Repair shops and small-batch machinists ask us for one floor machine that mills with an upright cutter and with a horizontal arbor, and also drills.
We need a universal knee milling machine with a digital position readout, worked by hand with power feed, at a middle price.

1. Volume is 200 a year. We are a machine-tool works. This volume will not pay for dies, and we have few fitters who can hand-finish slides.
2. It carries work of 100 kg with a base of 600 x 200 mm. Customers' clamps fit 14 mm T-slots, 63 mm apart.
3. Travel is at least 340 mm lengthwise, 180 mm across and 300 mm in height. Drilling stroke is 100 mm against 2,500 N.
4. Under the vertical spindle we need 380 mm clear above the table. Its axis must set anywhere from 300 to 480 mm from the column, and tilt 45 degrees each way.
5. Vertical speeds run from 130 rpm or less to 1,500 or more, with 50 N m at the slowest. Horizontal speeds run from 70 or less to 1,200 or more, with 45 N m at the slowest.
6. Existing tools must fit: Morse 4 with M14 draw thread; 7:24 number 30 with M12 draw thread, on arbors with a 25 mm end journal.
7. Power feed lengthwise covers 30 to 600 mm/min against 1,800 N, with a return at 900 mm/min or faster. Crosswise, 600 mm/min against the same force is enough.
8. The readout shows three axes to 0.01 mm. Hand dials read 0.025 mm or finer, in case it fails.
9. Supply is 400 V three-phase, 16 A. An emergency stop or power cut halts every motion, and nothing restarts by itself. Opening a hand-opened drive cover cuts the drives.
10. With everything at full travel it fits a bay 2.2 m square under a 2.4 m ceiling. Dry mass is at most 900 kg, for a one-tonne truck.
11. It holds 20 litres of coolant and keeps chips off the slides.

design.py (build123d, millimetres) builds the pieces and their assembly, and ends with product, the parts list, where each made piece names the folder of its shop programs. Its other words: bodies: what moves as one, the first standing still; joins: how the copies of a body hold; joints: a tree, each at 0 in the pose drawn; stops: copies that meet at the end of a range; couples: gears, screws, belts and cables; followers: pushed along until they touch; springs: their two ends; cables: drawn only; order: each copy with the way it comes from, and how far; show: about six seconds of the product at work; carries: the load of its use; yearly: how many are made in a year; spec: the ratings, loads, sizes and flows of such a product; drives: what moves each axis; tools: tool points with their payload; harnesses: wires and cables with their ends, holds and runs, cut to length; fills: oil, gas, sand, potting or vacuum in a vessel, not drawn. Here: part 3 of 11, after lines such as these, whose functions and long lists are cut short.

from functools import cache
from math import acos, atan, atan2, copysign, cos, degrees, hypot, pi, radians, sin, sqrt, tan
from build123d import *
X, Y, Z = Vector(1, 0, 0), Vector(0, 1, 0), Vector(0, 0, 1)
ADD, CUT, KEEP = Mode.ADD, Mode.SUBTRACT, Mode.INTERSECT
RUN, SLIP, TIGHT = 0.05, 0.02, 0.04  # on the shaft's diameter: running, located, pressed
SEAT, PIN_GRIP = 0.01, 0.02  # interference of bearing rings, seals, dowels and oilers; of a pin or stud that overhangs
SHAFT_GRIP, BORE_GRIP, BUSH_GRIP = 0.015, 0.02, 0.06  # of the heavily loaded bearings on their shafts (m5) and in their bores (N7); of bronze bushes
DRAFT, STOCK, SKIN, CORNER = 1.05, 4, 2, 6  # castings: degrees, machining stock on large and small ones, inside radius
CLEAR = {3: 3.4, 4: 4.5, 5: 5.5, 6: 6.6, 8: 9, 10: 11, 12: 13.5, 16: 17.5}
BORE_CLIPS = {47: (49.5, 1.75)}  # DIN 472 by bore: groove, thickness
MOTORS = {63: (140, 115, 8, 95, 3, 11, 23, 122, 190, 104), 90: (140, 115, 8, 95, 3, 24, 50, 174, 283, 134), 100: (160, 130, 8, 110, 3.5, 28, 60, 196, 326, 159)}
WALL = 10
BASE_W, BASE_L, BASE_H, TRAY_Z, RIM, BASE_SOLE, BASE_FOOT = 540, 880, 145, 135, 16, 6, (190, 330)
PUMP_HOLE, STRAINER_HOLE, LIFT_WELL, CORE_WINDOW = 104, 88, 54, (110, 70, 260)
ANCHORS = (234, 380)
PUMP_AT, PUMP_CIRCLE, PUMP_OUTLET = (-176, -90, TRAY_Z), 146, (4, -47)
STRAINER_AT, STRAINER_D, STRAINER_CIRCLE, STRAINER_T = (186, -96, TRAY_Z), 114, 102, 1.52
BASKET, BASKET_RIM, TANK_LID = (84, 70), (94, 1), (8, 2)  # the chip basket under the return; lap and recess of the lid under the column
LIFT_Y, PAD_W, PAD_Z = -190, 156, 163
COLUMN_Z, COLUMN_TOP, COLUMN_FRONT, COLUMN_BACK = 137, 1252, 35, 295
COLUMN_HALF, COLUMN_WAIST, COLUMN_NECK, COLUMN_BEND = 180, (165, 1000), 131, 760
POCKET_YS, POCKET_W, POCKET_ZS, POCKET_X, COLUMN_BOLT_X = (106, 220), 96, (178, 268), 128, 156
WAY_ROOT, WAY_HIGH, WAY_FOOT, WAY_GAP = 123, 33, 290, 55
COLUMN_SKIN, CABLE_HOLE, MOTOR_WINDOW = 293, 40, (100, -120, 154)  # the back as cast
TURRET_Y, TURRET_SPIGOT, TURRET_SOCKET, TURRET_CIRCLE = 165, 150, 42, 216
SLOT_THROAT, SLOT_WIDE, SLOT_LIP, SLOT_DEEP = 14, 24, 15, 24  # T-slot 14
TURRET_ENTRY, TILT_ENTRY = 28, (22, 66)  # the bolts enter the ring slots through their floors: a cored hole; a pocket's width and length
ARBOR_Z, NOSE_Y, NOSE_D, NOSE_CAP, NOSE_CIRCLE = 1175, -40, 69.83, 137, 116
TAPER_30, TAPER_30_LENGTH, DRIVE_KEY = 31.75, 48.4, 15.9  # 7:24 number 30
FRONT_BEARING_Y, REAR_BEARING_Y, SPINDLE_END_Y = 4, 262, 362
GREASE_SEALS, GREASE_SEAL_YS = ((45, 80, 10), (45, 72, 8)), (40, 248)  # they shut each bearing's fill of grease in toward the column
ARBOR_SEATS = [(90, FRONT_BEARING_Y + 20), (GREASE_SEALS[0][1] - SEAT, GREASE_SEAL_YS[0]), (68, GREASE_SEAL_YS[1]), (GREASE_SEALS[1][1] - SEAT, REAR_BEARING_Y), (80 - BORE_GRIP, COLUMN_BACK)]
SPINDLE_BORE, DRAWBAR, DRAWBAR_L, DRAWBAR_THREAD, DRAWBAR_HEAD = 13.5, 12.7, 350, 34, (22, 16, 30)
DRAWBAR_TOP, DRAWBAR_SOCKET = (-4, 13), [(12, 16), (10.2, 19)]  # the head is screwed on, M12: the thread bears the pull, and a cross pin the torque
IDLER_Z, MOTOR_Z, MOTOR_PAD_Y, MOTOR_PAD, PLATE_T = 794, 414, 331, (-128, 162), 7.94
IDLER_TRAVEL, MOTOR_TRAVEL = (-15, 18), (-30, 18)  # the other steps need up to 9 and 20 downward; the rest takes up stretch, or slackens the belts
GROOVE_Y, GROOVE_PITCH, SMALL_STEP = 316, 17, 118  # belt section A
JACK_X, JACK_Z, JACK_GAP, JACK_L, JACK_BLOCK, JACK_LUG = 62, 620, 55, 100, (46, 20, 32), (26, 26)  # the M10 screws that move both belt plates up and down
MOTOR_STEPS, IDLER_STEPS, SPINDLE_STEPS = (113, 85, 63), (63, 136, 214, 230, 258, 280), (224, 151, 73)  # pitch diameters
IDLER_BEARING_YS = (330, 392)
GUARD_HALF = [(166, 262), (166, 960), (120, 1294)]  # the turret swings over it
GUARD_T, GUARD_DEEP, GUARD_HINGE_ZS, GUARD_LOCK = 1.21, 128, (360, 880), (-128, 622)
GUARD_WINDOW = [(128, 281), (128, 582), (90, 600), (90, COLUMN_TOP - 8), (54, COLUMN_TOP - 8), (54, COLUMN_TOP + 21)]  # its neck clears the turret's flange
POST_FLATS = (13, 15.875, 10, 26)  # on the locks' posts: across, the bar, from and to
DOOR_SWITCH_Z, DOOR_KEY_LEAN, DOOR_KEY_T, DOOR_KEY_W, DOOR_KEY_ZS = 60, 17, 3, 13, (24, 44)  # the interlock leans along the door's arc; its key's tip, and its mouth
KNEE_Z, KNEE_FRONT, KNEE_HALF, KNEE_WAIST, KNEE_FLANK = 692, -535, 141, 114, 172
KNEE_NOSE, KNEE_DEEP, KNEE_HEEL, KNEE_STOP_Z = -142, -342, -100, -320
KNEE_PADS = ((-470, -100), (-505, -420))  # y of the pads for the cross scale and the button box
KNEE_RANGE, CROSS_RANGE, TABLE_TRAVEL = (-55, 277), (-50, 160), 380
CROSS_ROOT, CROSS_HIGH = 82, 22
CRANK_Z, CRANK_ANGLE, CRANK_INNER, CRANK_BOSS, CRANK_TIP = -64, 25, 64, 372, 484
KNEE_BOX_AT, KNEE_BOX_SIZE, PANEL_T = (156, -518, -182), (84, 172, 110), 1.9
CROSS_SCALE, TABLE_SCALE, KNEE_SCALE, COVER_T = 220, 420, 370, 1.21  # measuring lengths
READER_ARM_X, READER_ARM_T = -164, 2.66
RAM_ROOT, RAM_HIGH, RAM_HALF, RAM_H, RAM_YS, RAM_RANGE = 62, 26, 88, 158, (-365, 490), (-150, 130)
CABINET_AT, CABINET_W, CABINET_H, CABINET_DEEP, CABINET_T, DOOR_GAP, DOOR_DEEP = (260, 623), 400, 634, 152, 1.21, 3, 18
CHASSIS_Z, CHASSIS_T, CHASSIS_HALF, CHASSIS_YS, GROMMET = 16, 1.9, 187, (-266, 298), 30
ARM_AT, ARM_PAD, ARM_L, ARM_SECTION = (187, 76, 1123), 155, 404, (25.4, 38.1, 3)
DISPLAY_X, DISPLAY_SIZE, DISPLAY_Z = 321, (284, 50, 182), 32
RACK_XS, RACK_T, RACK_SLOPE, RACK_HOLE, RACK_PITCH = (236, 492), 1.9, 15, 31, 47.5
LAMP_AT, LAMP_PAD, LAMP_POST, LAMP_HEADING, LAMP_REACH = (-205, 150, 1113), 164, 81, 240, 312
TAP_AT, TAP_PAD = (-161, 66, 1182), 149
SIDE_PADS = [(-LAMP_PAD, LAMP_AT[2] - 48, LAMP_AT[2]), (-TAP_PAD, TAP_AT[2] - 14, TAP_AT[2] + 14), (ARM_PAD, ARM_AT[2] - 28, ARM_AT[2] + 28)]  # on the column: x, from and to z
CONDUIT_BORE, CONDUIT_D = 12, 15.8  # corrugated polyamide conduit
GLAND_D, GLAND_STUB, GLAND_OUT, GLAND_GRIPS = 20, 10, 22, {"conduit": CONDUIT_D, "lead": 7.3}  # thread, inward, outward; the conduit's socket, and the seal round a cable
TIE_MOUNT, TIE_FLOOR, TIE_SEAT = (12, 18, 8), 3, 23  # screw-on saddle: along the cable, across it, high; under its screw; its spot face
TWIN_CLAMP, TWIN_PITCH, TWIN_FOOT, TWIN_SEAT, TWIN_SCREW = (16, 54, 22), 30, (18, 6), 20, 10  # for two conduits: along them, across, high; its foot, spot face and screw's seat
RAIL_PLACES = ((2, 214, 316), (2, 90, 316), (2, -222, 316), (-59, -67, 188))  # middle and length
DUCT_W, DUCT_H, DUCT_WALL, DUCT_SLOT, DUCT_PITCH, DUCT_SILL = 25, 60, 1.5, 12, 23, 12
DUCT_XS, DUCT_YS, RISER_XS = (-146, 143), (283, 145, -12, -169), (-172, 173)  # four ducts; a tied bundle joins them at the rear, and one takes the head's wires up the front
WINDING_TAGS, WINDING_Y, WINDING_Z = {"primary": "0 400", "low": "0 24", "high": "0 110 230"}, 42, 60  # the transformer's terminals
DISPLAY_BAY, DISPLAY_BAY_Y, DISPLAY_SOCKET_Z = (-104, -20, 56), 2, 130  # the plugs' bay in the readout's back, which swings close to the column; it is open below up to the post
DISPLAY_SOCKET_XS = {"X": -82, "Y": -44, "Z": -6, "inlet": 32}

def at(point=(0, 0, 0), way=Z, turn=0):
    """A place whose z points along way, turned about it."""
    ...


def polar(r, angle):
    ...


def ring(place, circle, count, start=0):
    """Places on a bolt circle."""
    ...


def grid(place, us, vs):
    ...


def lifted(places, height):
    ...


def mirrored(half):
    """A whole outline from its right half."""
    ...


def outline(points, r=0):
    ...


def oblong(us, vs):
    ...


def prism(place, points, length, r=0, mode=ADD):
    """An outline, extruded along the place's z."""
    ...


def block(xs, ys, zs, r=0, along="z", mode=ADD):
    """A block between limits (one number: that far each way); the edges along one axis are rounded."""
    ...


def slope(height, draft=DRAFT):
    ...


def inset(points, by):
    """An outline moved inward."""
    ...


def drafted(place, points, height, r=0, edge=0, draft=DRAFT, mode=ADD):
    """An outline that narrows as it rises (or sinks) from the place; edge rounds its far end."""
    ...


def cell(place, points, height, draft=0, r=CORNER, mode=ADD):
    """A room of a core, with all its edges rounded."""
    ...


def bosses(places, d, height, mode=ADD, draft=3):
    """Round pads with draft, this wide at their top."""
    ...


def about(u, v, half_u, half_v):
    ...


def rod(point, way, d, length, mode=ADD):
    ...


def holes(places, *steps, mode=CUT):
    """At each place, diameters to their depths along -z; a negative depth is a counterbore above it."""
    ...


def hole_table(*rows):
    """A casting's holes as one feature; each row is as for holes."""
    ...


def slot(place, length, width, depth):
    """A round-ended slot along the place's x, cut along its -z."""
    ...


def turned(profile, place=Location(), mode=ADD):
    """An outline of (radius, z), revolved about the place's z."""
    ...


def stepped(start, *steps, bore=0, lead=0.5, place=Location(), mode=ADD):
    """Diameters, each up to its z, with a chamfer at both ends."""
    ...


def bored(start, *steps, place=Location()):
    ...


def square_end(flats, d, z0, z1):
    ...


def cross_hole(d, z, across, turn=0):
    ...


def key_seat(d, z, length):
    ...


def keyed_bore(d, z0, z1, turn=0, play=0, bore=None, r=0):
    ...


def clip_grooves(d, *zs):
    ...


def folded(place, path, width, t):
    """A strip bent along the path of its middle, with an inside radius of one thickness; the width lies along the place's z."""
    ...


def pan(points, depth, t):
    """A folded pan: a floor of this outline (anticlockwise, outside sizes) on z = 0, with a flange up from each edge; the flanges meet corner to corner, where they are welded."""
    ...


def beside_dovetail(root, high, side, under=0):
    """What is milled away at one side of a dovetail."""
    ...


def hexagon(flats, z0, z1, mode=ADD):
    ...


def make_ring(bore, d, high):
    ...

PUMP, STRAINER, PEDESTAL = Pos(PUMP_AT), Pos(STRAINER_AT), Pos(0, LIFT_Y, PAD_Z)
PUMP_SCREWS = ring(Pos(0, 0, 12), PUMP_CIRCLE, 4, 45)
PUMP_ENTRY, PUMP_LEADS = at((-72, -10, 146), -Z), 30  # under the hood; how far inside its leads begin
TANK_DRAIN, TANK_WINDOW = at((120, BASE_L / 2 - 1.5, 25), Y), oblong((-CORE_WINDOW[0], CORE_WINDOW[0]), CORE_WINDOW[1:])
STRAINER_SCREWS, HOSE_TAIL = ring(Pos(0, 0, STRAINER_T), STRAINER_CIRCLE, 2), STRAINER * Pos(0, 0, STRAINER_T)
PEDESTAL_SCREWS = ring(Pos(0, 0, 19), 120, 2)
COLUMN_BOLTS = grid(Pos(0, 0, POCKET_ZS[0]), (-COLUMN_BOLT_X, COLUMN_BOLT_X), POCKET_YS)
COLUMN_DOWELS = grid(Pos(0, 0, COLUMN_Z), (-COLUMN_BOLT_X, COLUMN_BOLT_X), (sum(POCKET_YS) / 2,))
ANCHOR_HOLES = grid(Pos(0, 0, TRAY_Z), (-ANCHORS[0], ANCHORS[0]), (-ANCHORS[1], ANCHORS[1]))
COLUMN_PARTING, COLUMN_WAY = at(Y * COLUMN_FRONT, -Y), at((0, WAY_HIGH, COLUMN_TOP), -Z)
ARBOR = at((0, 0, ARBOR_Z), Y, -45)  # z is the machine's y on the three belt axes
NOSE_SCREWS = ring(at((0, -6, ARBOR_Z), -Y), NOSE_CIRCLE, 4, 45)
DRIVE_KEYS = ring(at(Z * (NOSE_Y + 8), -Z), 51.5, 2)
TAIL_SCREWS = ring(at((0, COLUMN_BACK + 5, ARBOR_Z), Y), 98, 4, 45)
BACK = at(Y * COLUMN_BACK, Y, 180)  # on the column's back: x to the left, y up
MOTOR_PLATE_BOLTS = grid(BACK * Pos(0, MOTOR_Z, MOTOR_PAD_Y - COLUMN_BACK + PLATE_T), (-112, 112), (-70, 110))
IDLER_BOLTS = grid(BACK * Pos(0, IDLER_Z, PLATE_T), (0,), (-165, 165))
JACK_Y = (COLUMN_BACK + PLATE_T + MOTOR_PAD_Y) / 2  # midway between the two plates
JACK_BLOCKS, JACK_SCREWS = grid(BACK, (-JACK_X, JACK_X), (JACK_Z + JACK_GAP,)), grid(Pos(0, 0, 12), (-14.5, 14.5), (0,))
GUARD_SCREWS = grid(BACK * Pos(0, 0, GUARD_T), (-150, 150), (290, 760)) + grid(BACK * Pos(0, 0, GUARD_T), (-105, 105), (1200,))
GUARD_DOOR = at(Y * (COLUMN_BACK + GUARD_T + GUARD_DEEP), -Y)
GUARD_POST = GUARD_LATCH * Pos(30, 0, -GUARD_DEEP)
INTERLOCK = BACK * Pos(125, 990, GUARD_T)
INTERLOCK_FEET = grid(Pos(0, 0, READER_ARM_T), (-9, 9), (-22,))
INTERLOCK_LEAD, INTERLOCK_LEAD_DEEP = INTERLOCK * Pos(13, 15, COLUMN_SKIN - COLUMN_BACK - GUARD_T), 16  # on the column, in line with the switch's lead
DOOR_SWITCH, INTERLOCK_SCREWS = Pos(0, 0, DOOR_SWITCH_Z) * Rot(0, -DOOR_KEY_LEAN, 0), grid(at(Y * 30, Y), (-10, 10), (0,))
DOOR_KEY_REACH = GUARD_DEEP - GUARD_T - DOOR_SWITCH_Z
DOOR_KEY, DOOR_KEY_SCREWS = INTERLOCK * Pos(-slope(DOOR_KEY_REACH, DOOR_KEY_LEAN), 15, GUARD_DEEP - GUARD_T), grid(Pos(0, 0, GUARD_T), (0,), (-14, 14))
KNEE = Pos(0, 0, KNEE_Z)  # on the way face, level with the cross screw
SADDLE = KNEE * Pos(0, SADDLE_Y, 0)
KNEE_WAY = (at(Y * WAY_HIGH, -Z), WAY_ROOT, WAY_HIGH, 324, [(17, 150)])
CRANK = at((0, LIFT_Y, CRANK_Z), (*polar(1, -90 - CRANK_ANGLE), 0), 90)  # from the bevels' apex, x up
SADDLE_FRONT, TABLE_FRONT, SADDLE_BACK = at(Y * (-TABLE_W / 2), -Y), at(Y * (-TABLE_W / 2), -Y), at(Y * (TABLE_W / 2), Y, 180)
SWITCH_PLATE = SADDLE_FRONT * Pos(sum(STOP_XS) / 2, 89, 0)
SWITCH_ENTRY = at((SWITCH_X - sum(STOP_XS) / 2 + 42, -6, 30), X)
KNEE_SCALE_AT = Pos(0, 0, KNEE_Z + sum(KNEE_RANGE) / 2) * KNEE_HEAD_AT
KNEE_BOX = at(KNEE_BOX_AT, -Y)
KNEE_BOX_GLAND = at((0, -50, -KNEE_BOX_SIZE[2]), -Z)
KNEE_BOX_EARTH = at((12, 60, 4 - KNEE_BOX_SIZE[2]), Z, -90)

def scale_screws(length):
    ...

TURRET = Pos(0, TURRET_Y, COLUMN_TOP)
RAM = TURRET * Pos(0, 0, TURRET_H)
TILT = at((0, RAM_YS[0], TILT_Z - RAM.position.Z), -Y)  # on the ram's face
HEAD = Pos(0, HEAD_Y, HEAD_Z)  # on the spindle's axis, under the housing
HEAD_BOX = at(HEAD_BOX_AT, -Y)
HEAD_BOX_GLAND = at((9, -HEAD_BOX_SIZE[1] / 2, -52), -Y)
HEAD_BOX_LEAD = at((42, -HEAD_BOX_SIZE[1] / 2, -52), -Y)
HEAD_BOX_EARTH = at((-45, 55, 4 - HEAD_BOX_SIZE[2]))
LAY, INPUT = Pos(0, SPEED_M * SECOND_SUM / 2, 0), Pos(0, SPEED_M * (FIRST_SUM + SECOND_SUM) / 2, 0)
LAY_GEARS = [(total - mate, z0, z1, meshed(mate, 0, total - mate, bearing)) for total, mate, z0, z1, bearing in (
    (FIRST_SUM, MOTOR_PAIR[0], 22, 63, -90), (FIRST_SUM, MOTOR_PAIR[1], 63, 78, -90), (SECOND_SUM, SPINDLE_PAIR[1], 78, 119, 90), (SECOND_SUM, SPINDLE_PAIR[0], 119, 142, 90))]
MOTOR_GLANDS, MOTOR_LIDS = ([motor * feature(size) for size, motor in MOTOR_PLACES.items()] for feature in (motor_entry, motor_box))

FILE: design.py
def lay_gear_at(k):
    return LAY * at(Z * LAY_GEARS[k][1], Z, LAY_GEARS[k][3])

# ---- Places: cabinet, readout, lamp and coolant tap
CABINET = at((-COLUMN_HALF, *CABINET_AT), -X, 180)  # on the column's side: x forward, y up
CABINET_OUTLINE = oblong((-CABINET_W / 2, CABINET_W / 2), (-CABINET_H / 2, CABINET_H / 2))
CABINET_BOLTS = grid(Pos(0, 0, CABINET_T), (10, 160), (-243, 97))
CHASSIS_POSTS = [Pos(x, y, 0) for x, y in ((-155, -256), (177, -256), (-148, 262), (152, 262))]
CHASSIS = Pos(0, 0, CHASSIS_Z + CHASSIS_T)
RAILS = [CHASSIS * Pos(x, y, 0) for x, y, _ in RAIL_PLACES]
RAIL_SCREWS = [rail * p for rail, (*_, length) in zip(RAILS, RAIL_PLACES) for p in grid(Pos(0, 0, 1), (10 - length / 2, length / 2 - 10), (0,))]
SLOT_XS = [-127 + DUCT_PITCH * k for k in range(12)]  # each contactor stands at a slot of the ducts
BREAKERS = grid(CHASSIS, (-129, -75, -14, 40), RAIL_PLACES[0][1:2])
CONTACTORS = [CHASSIS * Pos(SLOT_XS[2 * k], RAIL_PLACES[row][1], 0) for row, k in (*((1, k) for k in range(5)), *((3, k) for k in range(4)), (1, 5))]
FUSES, RELAY = grid(RAILS[0], (114, 123, 132), (0,)), RAILS[0] * Pos(87, 0, 0)
TRANSFORMER, TRANSFORMER_SCREWS = CHASSIS * Pos(98, -92, 0), grid(Pos(0, 0, 2), (-44, 44), (-44, 44))
WINDINGS = {"primary": at((-18, WINDING_Y, WINDING_Z), Y), "low": at((-18, -WINDING_Y, WINDING_Z), -Y), "high": at((12, -WINDING_Y, WINDING_Z), -Y)}
DUCTS, DUCT_L = grid(CHASSIS, DUCT_XS[:1], DUCT_YS), DUCT_XS[1] - DUCT_XS[0]  # each lies along x, from its start
DUCT_SCREWS = [place * Pos(u, 0, DUCT_WALL) for place in DUCTS for u in (40, DUCT_L - 40)]
DOOR_Z = CABINET_DEEP + DOOR_GAP + DOOR_DEEP
CABINET_LATCH = at((150, 0, DOOR_Z), Z, -90)
CABINET_POST = CHASSIS * Pos(150, -30, 0)
CABINET_HINGES = [at((-COLUMN_HALF - CABINET_DEEP - DOOR_GAP / 2, CABINET_AT[0] + CABINET_W / 2 + 5, CABINET_AT[1] + z), Z, 90) for z in (-220, 220)]
CABINET_GLANDS = [*(at((x, -CABINET_H / 2, z), -Y) for x, z in ((130, 95), (70, 95), (-146, 44))), *(at((x, CABINET_H / 2, 38), Y) for x in (RISER_XS[1], SLOT_XS[6])),
                  at((CABINET_W / 2, 130, 36), X), at((-CABINET_W / 2, -120, 120), -X)]
CABLE_WAY = Pos(100, -292, CABINET_T)  # from the cabinet into the column
COLUMN_GLANDS = [at((s * round(COLUMN_HALF - slope(y - COLUMN_FRONT) - 1.2), y, z), X * s) for s, y, z in ((1, 105, 365), (1, 165, 420), (1, 225, 420), (1, 225, 520), (-1, 232, 290))]
EARTH_SCREW, CHASSIS_EARTH, DOOR_EARTH = at((30, -292, CABINET_T), Z, 180), CHASSIS * at((-92, -256, 0), Z, -150), at((-150, -240, DOOR_Z - CABINET_T), -Z, 90)
PLUG = at((20, 1140, 28), X)
ISOLATOR = at((-CABINET_W / 2, 255, 115), -X)
ISOLATOR_SIDES = [ISOLATOR.inverse() * at(ISOLATOR.position + (36, 22 * s, 0), Y * s, 90 * s) for s in (-1, 1)]  # its terminals, below and above
ARM, LAMP, TAP = Pos(ARM_AT), Pos(LAMP_AT), Pos(TAP_AT)
DISPLAY = ARM * Pos(DISPLAY_X, 0, ARM_SECTION[1] / 2)
DISPLAY_SOCKETS = {name: at((x, (DISPLAY_BAY_Y + DISPLAY_SIZE[1] / 2) / 2, DISPLAY_SOCKET_Z), -Z) for name, x in DISPLAY_SOCKET_XS.items()}
DISPLAY_FRONT = ARM * at((DISPLAY_X, -DISPLAY_SIZE[1] / 2, DISPLAY_Z), -Y)
ARM_SCREWS = grid(at(X * (ARM_PAD - ARM_AT[0] + 8), X), (-27, 27), (0,))
TOOL_RACK_SCREWS = grid(at(Y * (-ARM_SECTION[0] / 2 - RACK_T), -Y), (260, 380), (2,))
LAMP_SCREWS = grid(at((-LAMP_PAD - LAMP_AT[0] - 4, 0, -24), -X), (-28, 28), (0,))
LAMP_JOINT = at(Z * LAMP_POST, Z, LAMP_HEADING)
LAMP_HEAD = at((335, -60, 133), (0.3, 0.78, -0.55))  # from the joint: the back of the shade, z along the beam
TAP_SCREWS = grid(at(X * (-TAP_PAD - TAP_AT[0] - 4), -X), (19, 32), (0,))

# ---- Places: wiring
# Each gland by what it serves: its body, its place and its kind
GLANDS = {**{f"Cabinet {name} gland": ("frame", CABINET * p, kind) for p, (name, kind) in zip(CABINET_GLANDS, (
              ("pump", "conduit"), ("feed unit", "lead"), ("mains", "lead"), ("lamp", "lead"), ("spindle motor", "conduit"), ("head box", "conduit"), ("belt motor", "conduit")))},
          **{f"Column {name} gland": ("frame", p, "lead" if name == "readout" else "conduit") for p, name in zip(COLUMN_GLANDS, ("feed motor", "knee box", "limit switch", "readout", "belt motor"))},
          "Feed motor gland": ("table", MOTOR_GLANDS[0], "conduit"), "Spindle motor gland": ("head", MOTOR_GLANDS[1], "conduit"), "Belt motor gland": ("frame", MOTOR_GLANDS[2], "lead"),
          "Pump gland": ("frame", PUMP * PUMP_ENTRY, "conduit"), "Limit switch gland": ("saddle", SADDLE * SWITCH_PLATE * SWITCH_ENTRY, "conduit"),
          "Knee box gland": ("knee", KNEE * KNEE_BOX * KNEE_BOX_GLAND, "conduit"), "Head box gland": ("head", HEAD * HEAD_BOX * HEAD_BOX_GLAND, "conduit"),
          "Interlock gland": ("head", HEAD * HEAD_BOX * HEAD_BOX_LEAD, "lead"), "Door switch gland": ("frame", INTERLOCK_LEAD, "lead")}
# Tie mounts, with the cable along x: on the chassis, inside the column's back wall, on the spot faces of its right side and of the knee's sides, and on the saddle's back
CHASSIS_MOUNTS = [CHASSIS * at((x, y, 0), Z, 90) for x, ys in zip(RISER_XS, ((210, 66, -90, -222), (-190, -70, 40, 185))) for y in ys]
INNER_MOUNTS = [at((x, COLUMN_SKIN - WALL + 1, z), -Y, turn) for x, z, turn in ((-72, 245, 0), (72, 245, 0), (135, 335, 90), (135, 450, 90), (-142, 390, 90), (-142, 535, 90), (-135, 695, 90), (-131, 840, 90))]
COLUMN_MOUNTS = [at(p, X, 90) for p in ((178, 103, 720), (176, 100, 830), (167, ARM_AT[1], 935))]
KNEE_MOUNTS = [at((side * (KNEE_WAIST - 4.5), y, z), X * side) for side, y, z in ((-1, -200, -272), (1, -150, -262))]
SADDLE_MOUNT = SADDLE_BACK * Pos(-180, 84, 0)
TIE_MOUNTS = {f"{name} {k}": (body, frame * p) for name, body, frame, places in (
    ("chassis", "frame", CABINET, CHASSIS_MOUNTS), ("inner", "frame", Location(), INNER_MOUNTS), ("column", "frame", Location(), COLUMN_MOUNTS),
    ("knee", "knee", KNEE, KNEE_MOUNTS), ("saddle", "saddle", SADDLE, [SADDLE_MOUNT])) for k, p in enumerate(places, 1)}
# The clamps of the head's two conduits: one below the swing, three on the ram. The rear two lean, so that the loops rise clear of the ram's pinion and stay inside the arbor support's circle
COLUMN_CLAMP, RAM_CLAMPS = at((-143, 254, 1130), -X, -90), [at((1 - RAM_HALF, y, TILT.position.Z + 14), -X, 180 + lean) for y, lean in ((60, -45), (-65, 15), (-190, 0))]
TWIN_CLAMPS = [COLUMN_CLAMP, *(RAM * p for p in RAM_CLAMPS)]
EARTHS = {"frame": CABINET * EARTH_SCREW, "chassis": CABINET * CHASSIS_EARTH, "knee": KNEE * KNEE_BOX * KNEE_BOX_EARTH, "head": HEAD * HEAD_BOX * HEAD_BOX_EARTH,
          "door": CABINET * DOOR_EARTH * Pos(0, 0, 1)}  # on bare metal; the wire leaves along x


def glands(kind):
    return [place for _, place, other in GLANDS.values() if other == kind]


# ---- Base and coolant
def base_form():
    """Cast with its tray down; the flask parts at the underside."""
    x, y = BASE_W / 2, BASE_L / 2
    sole, tray = Pos(0, 0, BASE_SOLE), Pos(0, 0, TRAY_Z)
    with BuildPart() as form:
        drafted(sole, about(0, 0, x, y), BASE_H - BASE_SOLE, 14, 3, 1.5)
        drafted(Pos(0, 0, BASE_H), about(0, 0, x - RIM, y - RIM), TRAY_Z - BASE_H, 14, 4, 16, CUT)
        for u, v in about(0, 0, 1, 1):  # it stands on its corners
            drafted(sole, oblong((u * BASE_FOOT[0], u * x), (v * BASE_FOOT[1], v * y)), -BASE_SOLE - STOCK, 14, draft=3)
        drafted(tray, oblong((-COLUMN_HALF - 2, COLUMN_HALF + 2), (COLUMN_FRONT - 2, COLUMN_BACK)), COLUMN_Z + STOCK - TRAY_Z, 6, draft=10)
        drafted(tray, about(0, LIFT_Y, PAD_W / 2 + 1, PAD_W / 2 + 1), PAD_Z + STOCK - TRAY_Z, 6, draft=2)
        fillet([e for e in form.edges() if (e.center() - (0, LIFT_Y, TRAY_Z)).length < PAD_W and abs(e.center().Z - TRAY_Z) < 0.01], 4)
    return form.part


def base_hollow():
    """The coolant tank under three ribs, and the well of the lifting screw"""
    x, y, floor, deck = BASE_W / 2 - 11, BASE_L / 2 - 11, BASE_SOLE + 7, TRAY_Z - 9
    ribs = (-y - 4, LIFT_Y, COLUMN_FRONT + 5, COLUMN_BACK - 5, y + 4)
    with BuildPart() as core:
        cell(Pos(0, 0, floor), about(0, 0, x, y), 47)
        for front, back in zip(ribs, ribs[1:]):
            cell(Pos(0, 0, 30), oblong((-x, x), (front + 4, back - 4)), deck - 30)
        for u, v in about(0, 0, 1, 1):
            block((u * (ANCHORS[0] - 22), u * (x + 30)), (v * (ANCHORS[1] - 22), v * (ANCHORS[1] + 22)), (0, TRAY_Z), 20, mode=CUT)
        holes(lifted(COLUMN_BOLTS, TRAY_Z - POCKET_ZS[0]), (40, 48))
        holes(COLUMN_DOWELS, (30, 30))
        holes([PEDESTAL], (LIFT_WELL + 16, PAD_Z))
        block(CORE_WINDOW[0], CORE_WINDOW[1:], (deck - 1, COLUMN_Z + STOCK), 30)
        holes([PUMP], (PUMP_HOLE, 10), mode=ADD)
        holes([STRAINER], (STRAINER_HOLE, 10), mode=ADD)
        rod((0, LIFT_Y, BASE_SOLE), Z, LIFT_WELL, PAD_Z + STOCK - BASE_SOLE)
    return core.part


def make_base():
    form, hollow = base_form(), base_hollow()
    with BuildPart() as base:
        add(form)
        add(hollow, mode=CUT)
        block(BASE_W, BASE_L, (0, PAD_Z), mode=KEEP)
        block(COLUMN_HALF + 5, (0, COLUMN_BACK + 5), (COLUMN_Z, PAD_Z), mode=CUT)
        hole_table(
            (ANCHOR_HOLES, (24, 4), (18, TRAY_Z)),  # they also take the lifting eyes
            ([PUMP * p for p in PUMP_SCREWS], (6, 24)),
            ([STRAINER * p for p in STRAINER_SCREWS], (4, 14)),
            ([PEDESTAL * p for p in PEDESTAL_SCREWS], (10, 44)),
            (COLUMN_BOLTS, (16, 76)),
            (COLUMN_DOWELS, (10 - SEAT, 18)),
            ([STRAINER], (BASKET_RIM[0] + 1, BASKET_RIM[1])),
            ([TANK_DRAIN], (28, -STOCK), (20.96, 18)),
        )
        prism(Pos(0, 0, COLUMN_Z), inset(TANK_WINDOW, -TANK_LID[0] - 0.5), -TANK_LID[1], 30, CUT)
    return base.part


@cache
def make_strainer():
    with BuildPart() as plate:
        stepped(0, (STRAINER_D, STRAINER_T), bore=20.4, lead=0)
        top = Pos(0, 0, STRAINER_T)
        holes(ring(top, 40, 12) + ring(top, 58, 18) + ring(top, 76, 24), (4, STRAINER_T))
        holes(STRAINER_SCREWS, (CLEAR[4], STRAINER_T))
    return plate.part


@cache
def make_chip_basket():
    (d, deep), (rim, thick) = BASKET, BASKET_RIM
    with BuildPart() as basket:  # screens the table's return and lifts out; its mesh is drawn as a few holes
        stepped(-deep, (d, -thick), (rim, 0), lead=0)
        bored(thick - deep, (d - thick, 0))
        holes([p for circle, count in ((24, 6), (46, 12), (68, 18)) for p in ring(Pos(0, 0, thick - deep), circle, count)], (6, thick))
    return basket.part


@cache
def make_tank_lid():
    with BuildPart() as lid:  # bedded in sealant, it keeps the coolant's mist from the motor in the column
        prism(Location(), inset(TANK_WINDOW, -TANK_LID[0]), PANEL_T, 30)
    return lid.part


def make_hose_tail():
    with BuildPart() as tail:  # M20, bearing on z = 0
        stepped(-10, (20, 0), (15, 32), lead=1)
        hexagon(24, 0, 4)
        bored(-10, (10, 32))
    return tail.part

@cache
def make_pump():
    with BuildPart() as pump:
        stepped(-112, (96, -84), (44, 0), (168, 12), (122, 87), lead=2)
        block((-100, -71), 90, (0, 12), mode=CUT)  # a flat clears the tray's rim
        block((-48, 52), 44, (87, 225), 12)
        block((-90, 54), 46, (146, 236), 5)  # motor hood and terminal box
        fillet(pump.edges().group_by(Axis.Z)[-1], 4)
        lugs = ring(Pos(0, 0, 95), 116, 4, 45)
        holes(lugs, (20, 10), mode=ADD)
        holes(lugs, (8, -4), mode=ADD)
        turned(oblong((60, 62), (80, 81)), mode=CUT)  # seam of the stand and the motor's shield
        for x in (-42, -30, 34, 46):
            block((x - 1.5, x + 1.5), 47, (95, 150))  # ribs
        rod((*PUMP_OUTLET, 87), Z, 36, 90, CUT)
        rod((*PUMP_OUTLET, 87), Z, 19, 52)
        rod((*PUMP_OUTLET, 40), Z, 12, 100, CUT)
        holes(PUMP_SCREWS, (CLEAR[6], 12))
        holes([PUMP_ENTRY], (GLAND_D, GLAND_STUB), (CONDUIT_BORE + 1, PUMP_LEADS))
    return pump.part


# ---- Column
def column_outline(inset, z0, z1):
    half, neck = COLUMN_HALF - inset, COLUMN_NECK - inset
    with BuildSketch() as sketch:
        with BuildLine():
            Polyline((0, z0), (half, z0), (half, COLUMN_BEND))
            Spline((half, COLUMN_BEND), (COLUMN_WAIST[0] - inset, COLUMN_WAIST[1]), (neck, z1), tangents=((0, 1), (-0.16, 1)))
            Line((neck, z1), (0, z1))
            mirror(about=Plane.YZ)
        make_face()
    return Plane.XZ * sketch.sketch


def ring_slot(place, circle):
    """A circular T-slot under the place's face; its lips are whole all round."""
    turned([(circle / 2 + u, -v) for u, v in tee_outline()], place, CUT)


def tee_outline(throat=SLOT_THROAT, wide=SLOT_WIDE, lip=SLOT_LIP, deep=SLOT_DEEP):
    return mirrored([(throat / 2, 0), (throat / 2, lip), (wide / 2, lip), (wide / 2, deep)])


def column_form():
    """Cast with its ways down; the flask parts at the front wall, from which the side pads run back."""
    deep, front = COLUMN_SKIN - COLUMN_FRONT, COLUMN_FRONT + STOCK
    end = STOCK + slope(deep)
    level = lambda y, by: Pos(0, y, 0) * column_outline(by, COLUMN_Z - end + by, COLUMN_TOP + end - by)
    side_pad = lambda x, y, z0, z1: drafted(COLUMN_PARTING, oblong((0.8 * x, x + copysign(SKIN + slope(y - COLUMN_FRONT), x)), (z0, z1)), COLUMN_FRONT - y)
    skin, proud = at(Y * COLUMN_SKIN, -Y), COLUMN_BACK + STOCK - COLUMN_SKIN
    with BuildPart() as form:
        loft([level(COLUMN_FRONT, 0), level(COLUMN_SKIN, slope(deep))], ruled=True)
        fillet([e for e in form.edges() if e.bounding_box().size.Z > 100 and e.center().Y > COLUMN_SKIN - 1], 8)
        with BuildPart():
            loft([level(COLUMN_FRONT, 0), level(-STOCK, slope(front))], ruled=True)
            drafted(COLUMN_PARTING, oblong((-WAY_ROOT - 26, WAY_ROOT + 26), (WAY_FOOT, COLUMN_TOP + 20)), front, mode=KEEP)
            drafted(at(Y * -STOCK, -Y), oblong((-WAY_GAP, WAY_GAP), (WAY_FOOT - 20, ARBOR_Z)), -STOCK - 12, 8, 4, 5, CUT)
        bosses([at((0, 12, ARBOR_Z), -Y)], NOSE_CAP, 12 + STOCK)
        for travel, way in zip(KNEE_RANGE, (-1, 1)):  # lugs that end the knee's travel
            z = KNEE_Z + KNEE_STOP_Z + travel + 6 * way
            drafted(at(Y * 12, -Y), oblong((-15, 15), (z, z + 18 * way)), 11, 3)
        for (x, z0, z1), (_, y, _) in zip(SIDE_PADS, (LAMP_AT, TAP_AT, ARM_AT)):
            side_pad(x, y + 40, z0, z1)
        for z0, z1 in ((-314, -226), (80, 114)):  # under the cabinet
            side_pad(-COLUMN_HALF, CABINET_AT[0] + 4, CABINET_AT[1] + z0, CABINET_AT[1] + z1)
        for x, y, z in ((KNEE_SCALE_AT * p * Pos(0, 0, -18)).position for p in scale_screws(KNEE_SCALE)):
            side_pad(x, y + 12, z - 11, z + 11)
        drafted(skin, oblong((-125, 125), [MOTOR_Z + z for z in MOTOR_PAD]), COLUMN_SKIN - MOTOR_PAD_Y - STOCK, 14)  # seat of the motor plate
        drafted(skin, about(0, IDLER_Z, 36, 210), -proud, 10, draft=10)
        for x in (-JACK_X, JACK_X):
            drafted(skin, about(x, JACK_Z + JACK_GAP, JACK_BLOCK[0] / 2, JACK_BLOCK[1] / 2), -proud, 4, draft=10)
        bosses([at((0, COLUMN_SKIN, ARBOR_Z), Y)], 116, proud)
        for d, places in ((20, GUARD_SCREWS + [GUARD_POST]), (40, [INTERLOCK * Pos(0, -22, 0)])):
            bosses([at((p.position.X, COLUMN_SKIN, p.position.Z), Y) for p in places], d, proud)
    return form.part


def column_hollow():
    """Three rooms between two ring ribs, and the four bolt pockets"""
    front, back, half = COLUMN_FRONT + WALL, COLUMN_SKIN - WALL + 1, COLUMN_HALF - WALL + 1
    wall, end = at(Y * front, -Y), STOCK + slope(COLUMN_SKIN - COLUMN_FRONT)
    floor, low, high, roof = POCKET_ZS[1] + 8, 610, 1020, COLUMN_TOP - 33
    with BuildPart() as core:
        cell(wall, oblong((8 - POCKET_X, POCKET_X - 8), (COLUMN_Z + 16, floor + 24)), front - back)
        for points in ([(half, floor), (half, low - 4)], [(half, low + 4), (half, 815), (half - 17, high - 4)], [(half - 18, high + 4), (COLUMN_NECK - 4, roof)]):
            cell(wall, mirrored(points), front - back, DRAFT)
        for zs in ((WAY_FOOT + 12, low - 4), (low + 4, high - 4), (high + 4, ARBOR_Z - 80)):
            cell(at(Y * 21, -Y), oblong((-108, 108), zs), -44)
        for z in (low, high):
            block(125, (front + 25, back - 25), (z - 12, z + 12), 30)
        stepped(0, (116, 55), lead=0, place=ARBOR, mode=CUT)
        stepped(GREASE_SEAL_YS[1] - 4, (114, COLUMN_BACK), lead=0, place=ARBOR, mode=CUT)
        holes(lifted(IDLER_BOLTS, -PLATE_T) + [GUARD_POST * Pos(0, 0, -GUARD_T)], (28, 22))
        holes([place * Pos(p.position.X, 0, 0) for place in JACK_BLOCKS for p in JACK_SCREWS], (20, 15))
        holes([CABINET * p * Pos(0, 0, -CABINET_T) for p in CABINET_BOLTS], (26, 20))
        block((ARM_PAD - 28, ARM_PAD), (COLUMN_FRONT, ARM_AT[1] + 40), (ARM_AT[2] - 14, ARM_AT[2] + 14), 6, "x", CUT)
        stepped(-STOCK, (72, 100), (60, COLUMN_BACK + STOCK), lead=0, place=ARBOR)
        rod((0, TURRET_Y, roof - 10), Z, TURRET_SPIGOT - 10, COLUMN_TOP + end - roof + 10)
        rod((TURRET_CIRCLE / 2, TURRET_Y, roof - 10), Z, TURRET_ENTRY, COLUMN_TOP - SLOT_DEEP + STOCK - roof + 10)
        block(CORE_WINDOW[0], CORE_WINDOW[1:], (COLUMN_Z - end, COLUMN_Z + 20), 30)
        block(MOTOR_WINDOW[0], (back - 5, MOTOR_PAD_Y + STOCK), (MOTOR_Z + MOTOR_WINDOW[1], MOTOR_Z + MOTOR_WINDOW[2]), 20, "y")
        for side in (-1, 1):
            for y in POCKET_YS:
                block((side * (POCKET_X + SKIN), side * (COLUMN_HALF + 1)), (y - POCKET_W / 2 + SKIN, y + POCKET_W / 2 - SKIN), (POCKET_ZS[0] + STOCK, POCKET_ZS[1] - SKIN), 12, "x")
    return core.part


def make_column():
    form, hollow = column_form(), column_hollow()
    with BuildPart() as column:
        add(form)
        add(hollow, mode=CUT)
        with BuildPart(mode=KEEP):  # what the machining leaves
            block((-COLUMN_HALF, KNEE_SCALE_AT.position.X), (0, MOTOR_PAD_Y), (COLUMN_Z, COLUMN_TOP))
            for side in (-1, 1):
                prism(COLUMN_WAY, beside_dovetail(WAY_ROOT, WAY_HIGH, side, 1), COLUMN_TOP - WAY_FOOT + 1, mode=CUT)
                block((side * 130, side * COLUMN_HALF), (COLUMN_BACK, MOTOR_PAD_Y), (COLUMN_Z, COLUMN_TOP), mode=CUT)
                for y in POCKET_YS:
                    block((side * POCKET_X, side * COLUMN_HALF), (y - POCKET_W / 2, y + POCKET_W / 2), POCKET_ZS, 12, "x", CUT)
            block(COLUMN_HALF, (COLUMN_BACK, MOTOR_PAD_Y), (MOTOR_Z + MOTOR_PAD[1] + 2, COLUMN_TOP), mode=CUT)
            for x, z0, z1 in SIDE_PADS:
                block((x, 1.2 * x), (COLUMN_FRONT, COLUMN_BACK), (z0, z1), mode=CUT)
            bored(0, *ARBOR_SEATS, place=ARBOR)  # a bar through them lifts the column
            ring_slot(TURRET, TURRET_CIRCLE)
            hole_table(
                (COLUMN_BOLTS, (CLEAR[16], 45)),
                (COLUMN_DOWELS, (10 + SLIP, -18)),
                ([TURRET], (TURRET_SPIGOT, TURRET_SOCKET)),
                (NOSE_SCREWS, (8, 26)),
                (TAIL_SCREWS, (6, 25)),
                (MOTOR_PLATE_BOLTS + IDLER_BOLTS, (10, 32)),
                ([place * p for place in JACK_BLOCKS for p in JACK_SCREWS], (8, 30)),
                (GUARD_SCREWS + [INTERLOCK * p for p in INTERLOCK_FEET], (5, 18)),
                ([INTERLOCK_LEAD], (GLAND_D, INTERLOCK_LEAD_DEEP)),
                (INNER_MOUNTS, (4, WALL)),
                (COLUMN_MOUNTS, (4, 20), (TIE_SEAT, -8)),
                ([COLUMN_CLAMP], (6, 24), (TWIN_SEAT, -8)),
                ([CABINET * CABLE_WAY], (CABLE_HOLE, 18)),
                ([CABINET * EARTH_SCREW], (6, 18)),
                (COLUMN_GLANDS, (20, 14), (30, -8)),
                ([KNEE_SCALE_AT * p for p in scale_screws(KNEE_SCALE)], (4, 36)),
                ([GUARD_POST] + [CABINET * p for p in CABINET_BOLTS], (8, 25)),
                ([ARM * p for p in ARM_SCREWS], (8, 26)),
                ([LAMP * p for p in LAMP_SCREWS], (5, 20)),
                ([TAP * p for p in TAP_SCREWS], (5, 30)),
            )
    return column.part


# ---- Horizontal spindle and belts
@cache
def make_horizontal_spindle():
    with BuildPart() as spindle:
        stepped(NOSE_Y, (NOSE_D, 0), (60, FRONT_BEARING_Y), (50 + SHAFT_GRIP, FRONT_BEARING_Y + 22), (GREASE_SEALS[0][0], REAR_BEARING_Y - 4), (40, COLUMN_BACK - 1), (35 - SLIP, SPINDLE_END_Y), bore=SPINDLE_BORE)
        small = (TAPER_30 - TAPER_30_LENGTH * 7 / 24) / 2
        turned([(0, NOSE_Y), (TAPER_30 / 2, NOSE_Y), (small, NOSE_Y + TAPER_30_LENGTH), (small, NOSE_Y + 74), (0, NOSE_Y + 74)], mode=CUT)
        for side in (-1, 1):
            block((side * 17, side * 40), DRIVE_KEY / 2, (NOSE_Y, NOSE_Y + 8), 3.5, mode=CUT)
        holes(DRIVE_KEYS, (6, 15))
        key_seat(35, GROOVE_Y + GROOVE_PITCH, 32)
    return spindle.part


@cache
def make_drive_key():
    with BuildPart() as dog:
        block(8.75, (DRIVE_KEY - SLIP) / 2, (0, 16), 3.5)
        holes([Pos(0, 0, 9)], (CLEAR[6], 9), (11, -7))
    return dog.part


@cache
def make_nose_cap():
    with BuildPart() as cap:
        stepped(-14, (NOSE_CAP, 0), (90 - RUN, FRONT_BEARING_Y), bore=NOSE_D + 0.6, lead=1)
        bored(-10, (85 - SEAT, FRONT_BEARING_Y))  # seat of the lip seal
        holes(ring(at(Z * -6, -Z), NOSE_CIRCLE, 4), (CLEAR[8], 6), (14, -8))
    return cap.part


@cache
def make_tail_cap():
    with BuildPart() as cap:
        stepped(-4, (80 - RUN, 0), (112, 5), (62, 10), bore=37)
        bored(-4, (68, 0), (52 - SEAT, 8))
        holes(ring(Pos(0, 0, 5), 98, 4), (CLEAR[6], 5))
    return cap.part


def make_horizontal_drawbar():
    with BuildPart() as bar:  # M12
        stepped(-DRAWBAR_L, (12, DRAWBAR_THREAD - DRAWBAR_L), (DRAWBAR, DRAWBAR_TOP[0]), (12, DRAWBAR_TOP[1]), lead=1)
        cross_hole(4 - SEAT, 7, 14)
    return bar.part


@cache
def make_drawbar_head():
    d, collar, high = DRAWBAR_HEAD
    with BuildPart() as head:
        stepped(0, (d, collar), (18, high), lead=1)
        square_end(14, d, collar, high)
        bored(0, *DRAWBAR_SOCKET)
        cross_hole(4, 7, d)
    return head.part


def pulley_rim(steps, first):
    """The outside of a step pulley whose first groove lies at this z: section A, 38 degrees, and 34 on the small steps."""
    points = []
    for k, d in enumerate(steps):
        r, z = d / 2 + 3.3, first + k * GROOVE_PITCH
        root = 6.5 - 12 * tan(radians(17 if d <= SMALL_STEP else 19))
        points += [(r, z - GROOVE_PITCH / 2), (r, z - 6.5), (r - 12, z - root), (r - 12, z + root), (r, z + 6.5), (r, z + GROOVE_PITCH / 2)]
    return points


def pulley_form(steps, *rest):
    """A pulley's casting, parted at the free side of its largest step: the rim with stock and draft, and the outline from that side to the axis."""
    way = 1 if steps[0] > steps[-1] else -1
    rim = [(d / 2 + 3.3 + SKIN, (k + way / 2) * GROOVE_PITCH + way * SKIN) for k, d in enumerate(steps)][::way]
    starts = [rim[0][1] - way * (GROOVE_PITCH + 2 * SKIN), *(z for _, z in rim)]
    with BuildPart() as form:
        turned([*rest[::-1], *(p for (r, z), start in zip(rim, starts) for p in ((r + 1, start), (r, z))), (0, starts[-1])])
        fillet([e for e in form.edges().filter_by(GeomType.CIRCLE) if way * (e.arc_center.Z - starts[0]) > 0.01], 2)
    return form.part


def spindle_pulley_form():
    return pulley_form(SPINDLE_STEPS, (0, -10.5))


def spindle_pulley_hollow():
    with BuildPart() as core:
        revolve(Plane.XZ * outline([(29, -15), (97, -15), (90, 1), (36, 1)], 3), Axis.Z)
        rod(Z * -15, Z, 28, 60)
    return core.part


def make_spindle_pulley():
    form, hollow = spindle_pulley_form(), spindle_pulley_hollow()
    with BuildPart() as pulley:
        add(form)
        add(hollow, mode=CUT)
        turned([(0, -8.5), *pulley_rim(SPINDLE_STEPS, 0), (0, 42.5)], mode=KEEP)
        keyed_bore(35, -9, 43)
        rod(Z * (2 * GROOVE_PITCH), -X, 8, 50, CUT)
    return pulley.part


@cache
def make_motor_pulley():
    with BuildPart() as pulley:
        turned([(0, -27), (23, -27), (23, -8.5), *pulley_rim(MOTOR_STEPS, 0), (0, 42.5)])
        keyed_bore(24, -27, 43)
        rod(Z * -15, -X, 8, 30, CUT)
    return pulley.part


def idler_pulley_form():
    return pulley_form(IDLER_STEPS, (40, 95.5), (38, 99.5), (0, 99.5))


def idler_pulley_hollow():
    with BuildPart() as core:
        revolve(Plane.XZ * outline([(134, 104), (98, 66), (88, 33), (36, 33), (32, 104)], 3), Axis.Z)
        stepped(-11, (34, 18), (41, 104), lead=0)
    return core.part


def make_idler_pulley():
    form, hollow = idler_pulley_form(), idler_pulley_hollow()
    (groove, thick), clip = BORE_CLIPS[47], IDLER_BEARING_YS[1] + 14 - GROOVE_Y
    with BuildPart() as pulley:  # a bell
        add(form)
        add(hollow, mode=CUT)
        turned([(0, -8.5), *pulley_rim(IDLER_STEPS, 0), (50, 93.5), (50, 97.5), (0, 97.5)], mode=KEEP)
        bored(-9, (40, IDLER_BEARING_YS[0] - GROOVE_Y), (47 - SEAT, clip), (groove, clip + thick + 0.1), (47 - SEAT, 98))
    return pulley.part


def tension_slots(xs, ys, travel):
    """They let a plate go this far down and up under its M10 bolts."""
    for place in grid(Pos(0, -sum(travel) / 2, PLATE_T), xs, ys):
        slot(place * Rot(0, 0, 90), travel[1] - travel[0] + CLEAR[10], CLEAR[10], PLATE_T)


@cache
def make_idler_plate():
    with BuildPart() as plate:  # slides to tension the upper belt
        block(32, 198, (0, PLATE_T), 10)
        block((0, JACK_X + 18), (IDLER_Z - JACK_Z - 18, 198), (0, PLATE_T), 6)  # ear of the jack's lug
        fillet(plate.edges().filter_by(Axis.Z).sort_by_distance((32, IDLER_Z - JACK_Z - 18, 0))[0], 6)
        Hole(10)
        tension_slots((0,), (-165, 165), IDLER_TRAVEL)
    return plate.part


@cache
def make_idler_stud():
    with BuildPart() as stud:  # pressed into its plate and fillet welded all round the shoulder
        stepped(0, (20 + TIGHT, PLATE_T), (28, IDLER_BEARING_YS[0] - COLUMN_BACK), (20, 116))
        clip_grooves(20, IDLER_BEARING_YS[1] + 14 - COLUMN_BACK)
    return stud.part


def make_idler_spacer():
    return make_ring(20.2, 27, IDLER_BEARING_YS[1] - IDLER_BEARING_YS[0] - 14)


@cache
def make_motor_plate():
    with BuildPart() as plate:  # slides to tension the lower belt
        block(128, (-104, 156), (0, PLATE_T), 12)
        block((JACK_X - 18, JACK_X + 18), (140, JACK_Z - MOTOR_Z + 18), (0, PLATE_T), 6)  # ear of the jack's lug
        fillet(plate.edges().filter_by(Axis.Z).sort_by_distance((JACK_X, 156, 0))[:2], 6)
        Hole(MOTORS[90][3] / 2 + 0.25)
        holes(ring(Pos(0, 0, PLATE_T), MOTORS[90][1], 4, 45), (CLEAR[8], PLATE_T))
        tension_slots((-112, 112), (-70, 110), MOTOR_TRAVEL)
        slot(Pos(0, 105, PLATE_T), 150, 40, PLATE_T)  # cooling air
    return plate.part


@cache
def make_jack_lug():
    with BuildPart() as lug:  # welded to its plate; the jack screw's head and two locked nuts hold it between them
        block(JACK_LUG[0] / 2, (0, JACK_LUG[1]), (0, PLATE_T), 2)
        holes([Pos(0, MOTOR_PAD_Y - JACK_Y, PLATE_T)], (CLEAR[10], PLATE_T))
    return lug.part


@cache
def make_jack_block():
    width, length, high = JACK_BLOCK
    with BuildPart() as part:  # the jack screw's nut, on the column
        block(width / 2, length / 2, (0, high), 2)
        holes(JACK_SCREWS, (CLEAR[8], 12), (14, -high))
        cross_hole(10, JACK_Y - COLUMN_BACK, length, 90)
    return part.part


def belt_length(small, large, apart):
    return round(2 * apart + pi * (small + large) / 2 + (large - small) ** 2 / (4 * apart) - 30)


@cache
def make_belt(small, large, apart):
    """Round a pulley at the origin and a larger one on +x; the cogs that let it bend round 63 are left off"""
    angle = degrees(acos((small - large) / 2 / apart))
    a, b = Vector(polar(small / 2, angle)), Vector(polar(large / 2, angle)) + X * apart
    narrow = 6.5 - 8 * tan(radians(19))
    with BuildPart() as belt:
        with BuildLine():
            ThreePointArc((-small / 2, 0), polar(small / 2, 90 + angle / 2), a)
            Line(a, b)
            ThreePointArc(b, (apart + large / 2, 0), (b.X, -b.Y))
            Line((b.X, -b.Y), (a.X, -a.Y))
            ThreePointArc((a.X, -a.Y), polar(small / 2, -90 - angle / 2), (-small / 2, 0))
        with BuildSketch(Plane.XZ):
            Polygon((-small / 2 - 3.3, -6.5), (4.7 - small / 2, -narrow), (4.7 - small / 2, narrow), (-small / 2 - 3.3, 6.5), align=None)
        sweep()
    return belt.part


@cache
def make_guard_frame():
    with BuildPart() as frame:
        (x, z0), (_, z1), (neck, z2) = GUARD_HALF
        prism(Location(), [(x, z0), (x, z1), (neck, z2), (-neck, z2), (-x, z1), (-x - 12, z1 - 40), (-x - 12, z0)], GUARD_T, 4)
        prism(Location(), mirrored(GUARD_WINDOW), GUARD_T, 6, CUT)
        holes([BACK.inverse() * p for p in GUARD_SCREWS], (CLEAR[5], GUARD_T))
        holes([BACK.inverse() * GUARD_POST], (CLEAR[8], GUARD_T))
        holes([BACK.inverse() * INTERLOCK * p for p in INTERLOCK_FEET], (CLEAR[5], 5))
        holes([BACK.inverse() * INTERLOCK_LEAD], (GROMMET, -5))
    return frame.part


@cache
def make_guard_door():
    with BuildPart() as door:
        pan(mirrored(GUARD_HALF), GUARD_DEEP, GUARD_T)
        holes([Pos(*GUARD_LOCK, GUARD_T)], (20.2, GUARD_T))
        holes([GUARD_DOOR.inverse() * DOOR_KEY * p for p in DOOR_KEY_SCREWS], (CLEAR[4], GUARD_T))
        for place in grid(Pos(0, 0, GUARD_T), (-55, 55), range(285, 345, 12)):
            slot(place, 90, 5, GUARD_T)
    return door.part


@cache
def make_hinge_pin(leaf):
    with BuildPart() as half:  # weld-on hinge: the half on the frame
        stepped(-30, (9.6, 0), (6, 18))
        block((-5, 0), (-leaf, 0), (-29, -1))
    return half.part


@cache
def make_hinge_socket():
    with BuildPart() as half:
        stepped(0, (9.6, 30))
        block((-5, 0), (0, 10), (1, 29))
        bored(0, (6.1, 20))
    return half.part


@cache
def make_lock_barrel():
    with BuildPart() as barrel:
        stepped(-18, (20, 0), (28, 4), bore=12.1)
    return barrel.part


@cache
def make_lock_tongue():
    with BuildPart() as tongue:
        stepped(-18, (12, 4), lead=0)
        block((-8, 25), 8, (-21, -18), 3)
        for side in (-1, 1):  # ramps that draw the door onto its seal
            prism(at((12, 0, -18), X), [(3 * side, 0), (8 * side, -2), (8 * side, 0)], 13, mode=CUT)
        block(6, 1, (1, 4), mode=CUT)
    return tongue.part


def latch_post(deep):
    """Stands on the floor of a room so deep; the lock's tongue turns in under its head."""
    with BuildPart() as post:
        stepped(-14, (8, 0), (POST_FLATS[1], deep - 26), (8, deep - 18), (POST_FLATS[1], deep - 12))
        square_end(*POST_FLATS)
    return post.part


@cache
def make_guard_post():
    return latch_post(GUARD_DEEP)


def make_interlock_bracket():
    t = READER_ARM_T
    with BuildPart() as bracket:
        folded(at(X * -18, X), [(-32, t / 2), (-t / 2, t / 2), (-t / 2, 100)], 36, t)
        holes(INTERLOCK_FEET, (CLEAR[5], t))
        holes([DOOR_SWITCH * p for p in INTERLOCK_SCREWS], (4, 35))
    return bracket.part


def make_door_switch():
    tip, mouth = DOOR_KEY_ZS
    with BuildPart() as switch:  # the key, drawn out by the door, forces its contacts open
        block(15, (0, 30), (-12, mouth), 3, "y")
        prism(Pos(0, 15, mouth), about(0, 0, DOOR_KEY_T / 2 + 1, DOOR_KEY_W / 2 + 1), tip - mouth - 2, mode=CUT)
        holes(INTERLOCK_SCREWS, (CLEAR[4], 30))
    return switch.part


@cache
def make_door_key():
    with BuildPart() as tongue:  # its foot lies on the door at z = 0
        block(7, 20, (-DOOR_KEY_T, 0), 2)
        prism(Rot(0, -DOOR_KEY_LEAN, 0) * Pos(0, 0, -1), about(0, 0, DOOR_KEY_T / 2, DOOR_KEY_W / 2), DOOR_KEY_ZS[0] + 1 - DOOR_KEY_REACH / cos(radians(DOOR_KEY_LEAN)))
        holes(DOOR_KEY_SCREWS, (4, GUARD_T + DOOR_KEY_T))
    return tongue.part


@cache
def make_plunger(length):
    """What stands out of a limit switch."""
    with BuildPart() as plunger:
        stepped(-1, (8, length))
    return plunger.part


@cache
def make_grommet(hole, bore, panel, lip=2):
    with BuildPart() as grommet:  # in a panel under z = 0
        stepped(-panel - 1.8, (hole + 2 * lip, -panel), (hole, 0), (hole + 4, 1.8), bore=bore)
    return grommet.part


# ---- Knee and its lift
def knee_levels(wall, back, front):
    """The knee's plan from the parting down, inside a wall of this thickness."""
    for z, half in ((CRANK_Z, KNEE_HALF), (-72 + wall / 2, KNEE_HALF), (-95 + wall / 2, KNEE_WAIST), (KNEE_DEEP, KNEE_WAIST)):
        by = slope(z - CRANK_Z)
        yield Pos(0, 0, z) * outline(oblong((wall + by - half, half - by - wall), (front + by * (wall == 0), back - by * (wall == 0))), 8)


def under_knee():
    prism(at(X * -KNEE_HALF, X), [(KNEE_FRONT - 20, KNEE_NOSE), (KNEE_FRONT, KNEE_NOSE), (KNEE_HEEL, KNEE_DEEP), (KNEE_FRONT - 20, KNEE_DEEP)], 2 * KNEE_HALF, mode=CUT)


def knee_form():
    """Cast with the cross ways down; the flask parts through the crank shaft's boss."""
    parting, up, down, front = Pos(0, 0, CRANK_Z), STOCK - CRANK_Z, -KNEE_WAY[3] - CRANK_Z, KNEE_FRONT + SKIN
    by = slope(down)
    back, flank = STOCK + by, KNEE_FLANK + by
    with BuildPart() as form:
        loft(list(knee_levels(0, back, front)), ruled=True)
        drafted(parting, oblong((-KNEE_HALF, KNEE_HALF), (front, back)), up, 8)
        drafted(Pos(0, 0, -80), oblong((-KNEE_WAIST - 6, 0), KNEE_PADS[0]), -95, 4)
        drafted(Pos(0, 0, -80), oblong((0, KNEE_WAIST + 4), KNEE_PADS[1]), -55, 4)
        under_knee()
        for height in (up, down):
            drafted(parting, mirrored([(flank, -24 - by), (flank, WAY_HIGH + SKIN + by), (WAY_ROOT - 9, WAY_HIGH + SKIN + by), (WAY_ROOT - 9, back - 1)]), height, 10)
        drafted(Location(), oblong((-CROSS_ROOT - 18, CROSS_ROOT + 18), (front + slope(CRANK_Z), STOCK)), CROSS_HIGH + STOCK)
        for xs, top in (((-62, 62), CROSS_HIGH + STOCK), ((112, KNEE_HALF - 1), -36)):  # pads of the cross bracket and the stop arm
            drafted(parting, oblong(xs, (KNEE_FRONT - STOCK, KNEE_FRONT + 14)), top - CRANK_Z)
        turned([(0, 262), (46, 262), (46, CRANK_BOSS - 22), (39, CRANK_BOSS + STOCK), (0, CRANK_BOSS + STOCK + 2)], CRANK)
    return form.part
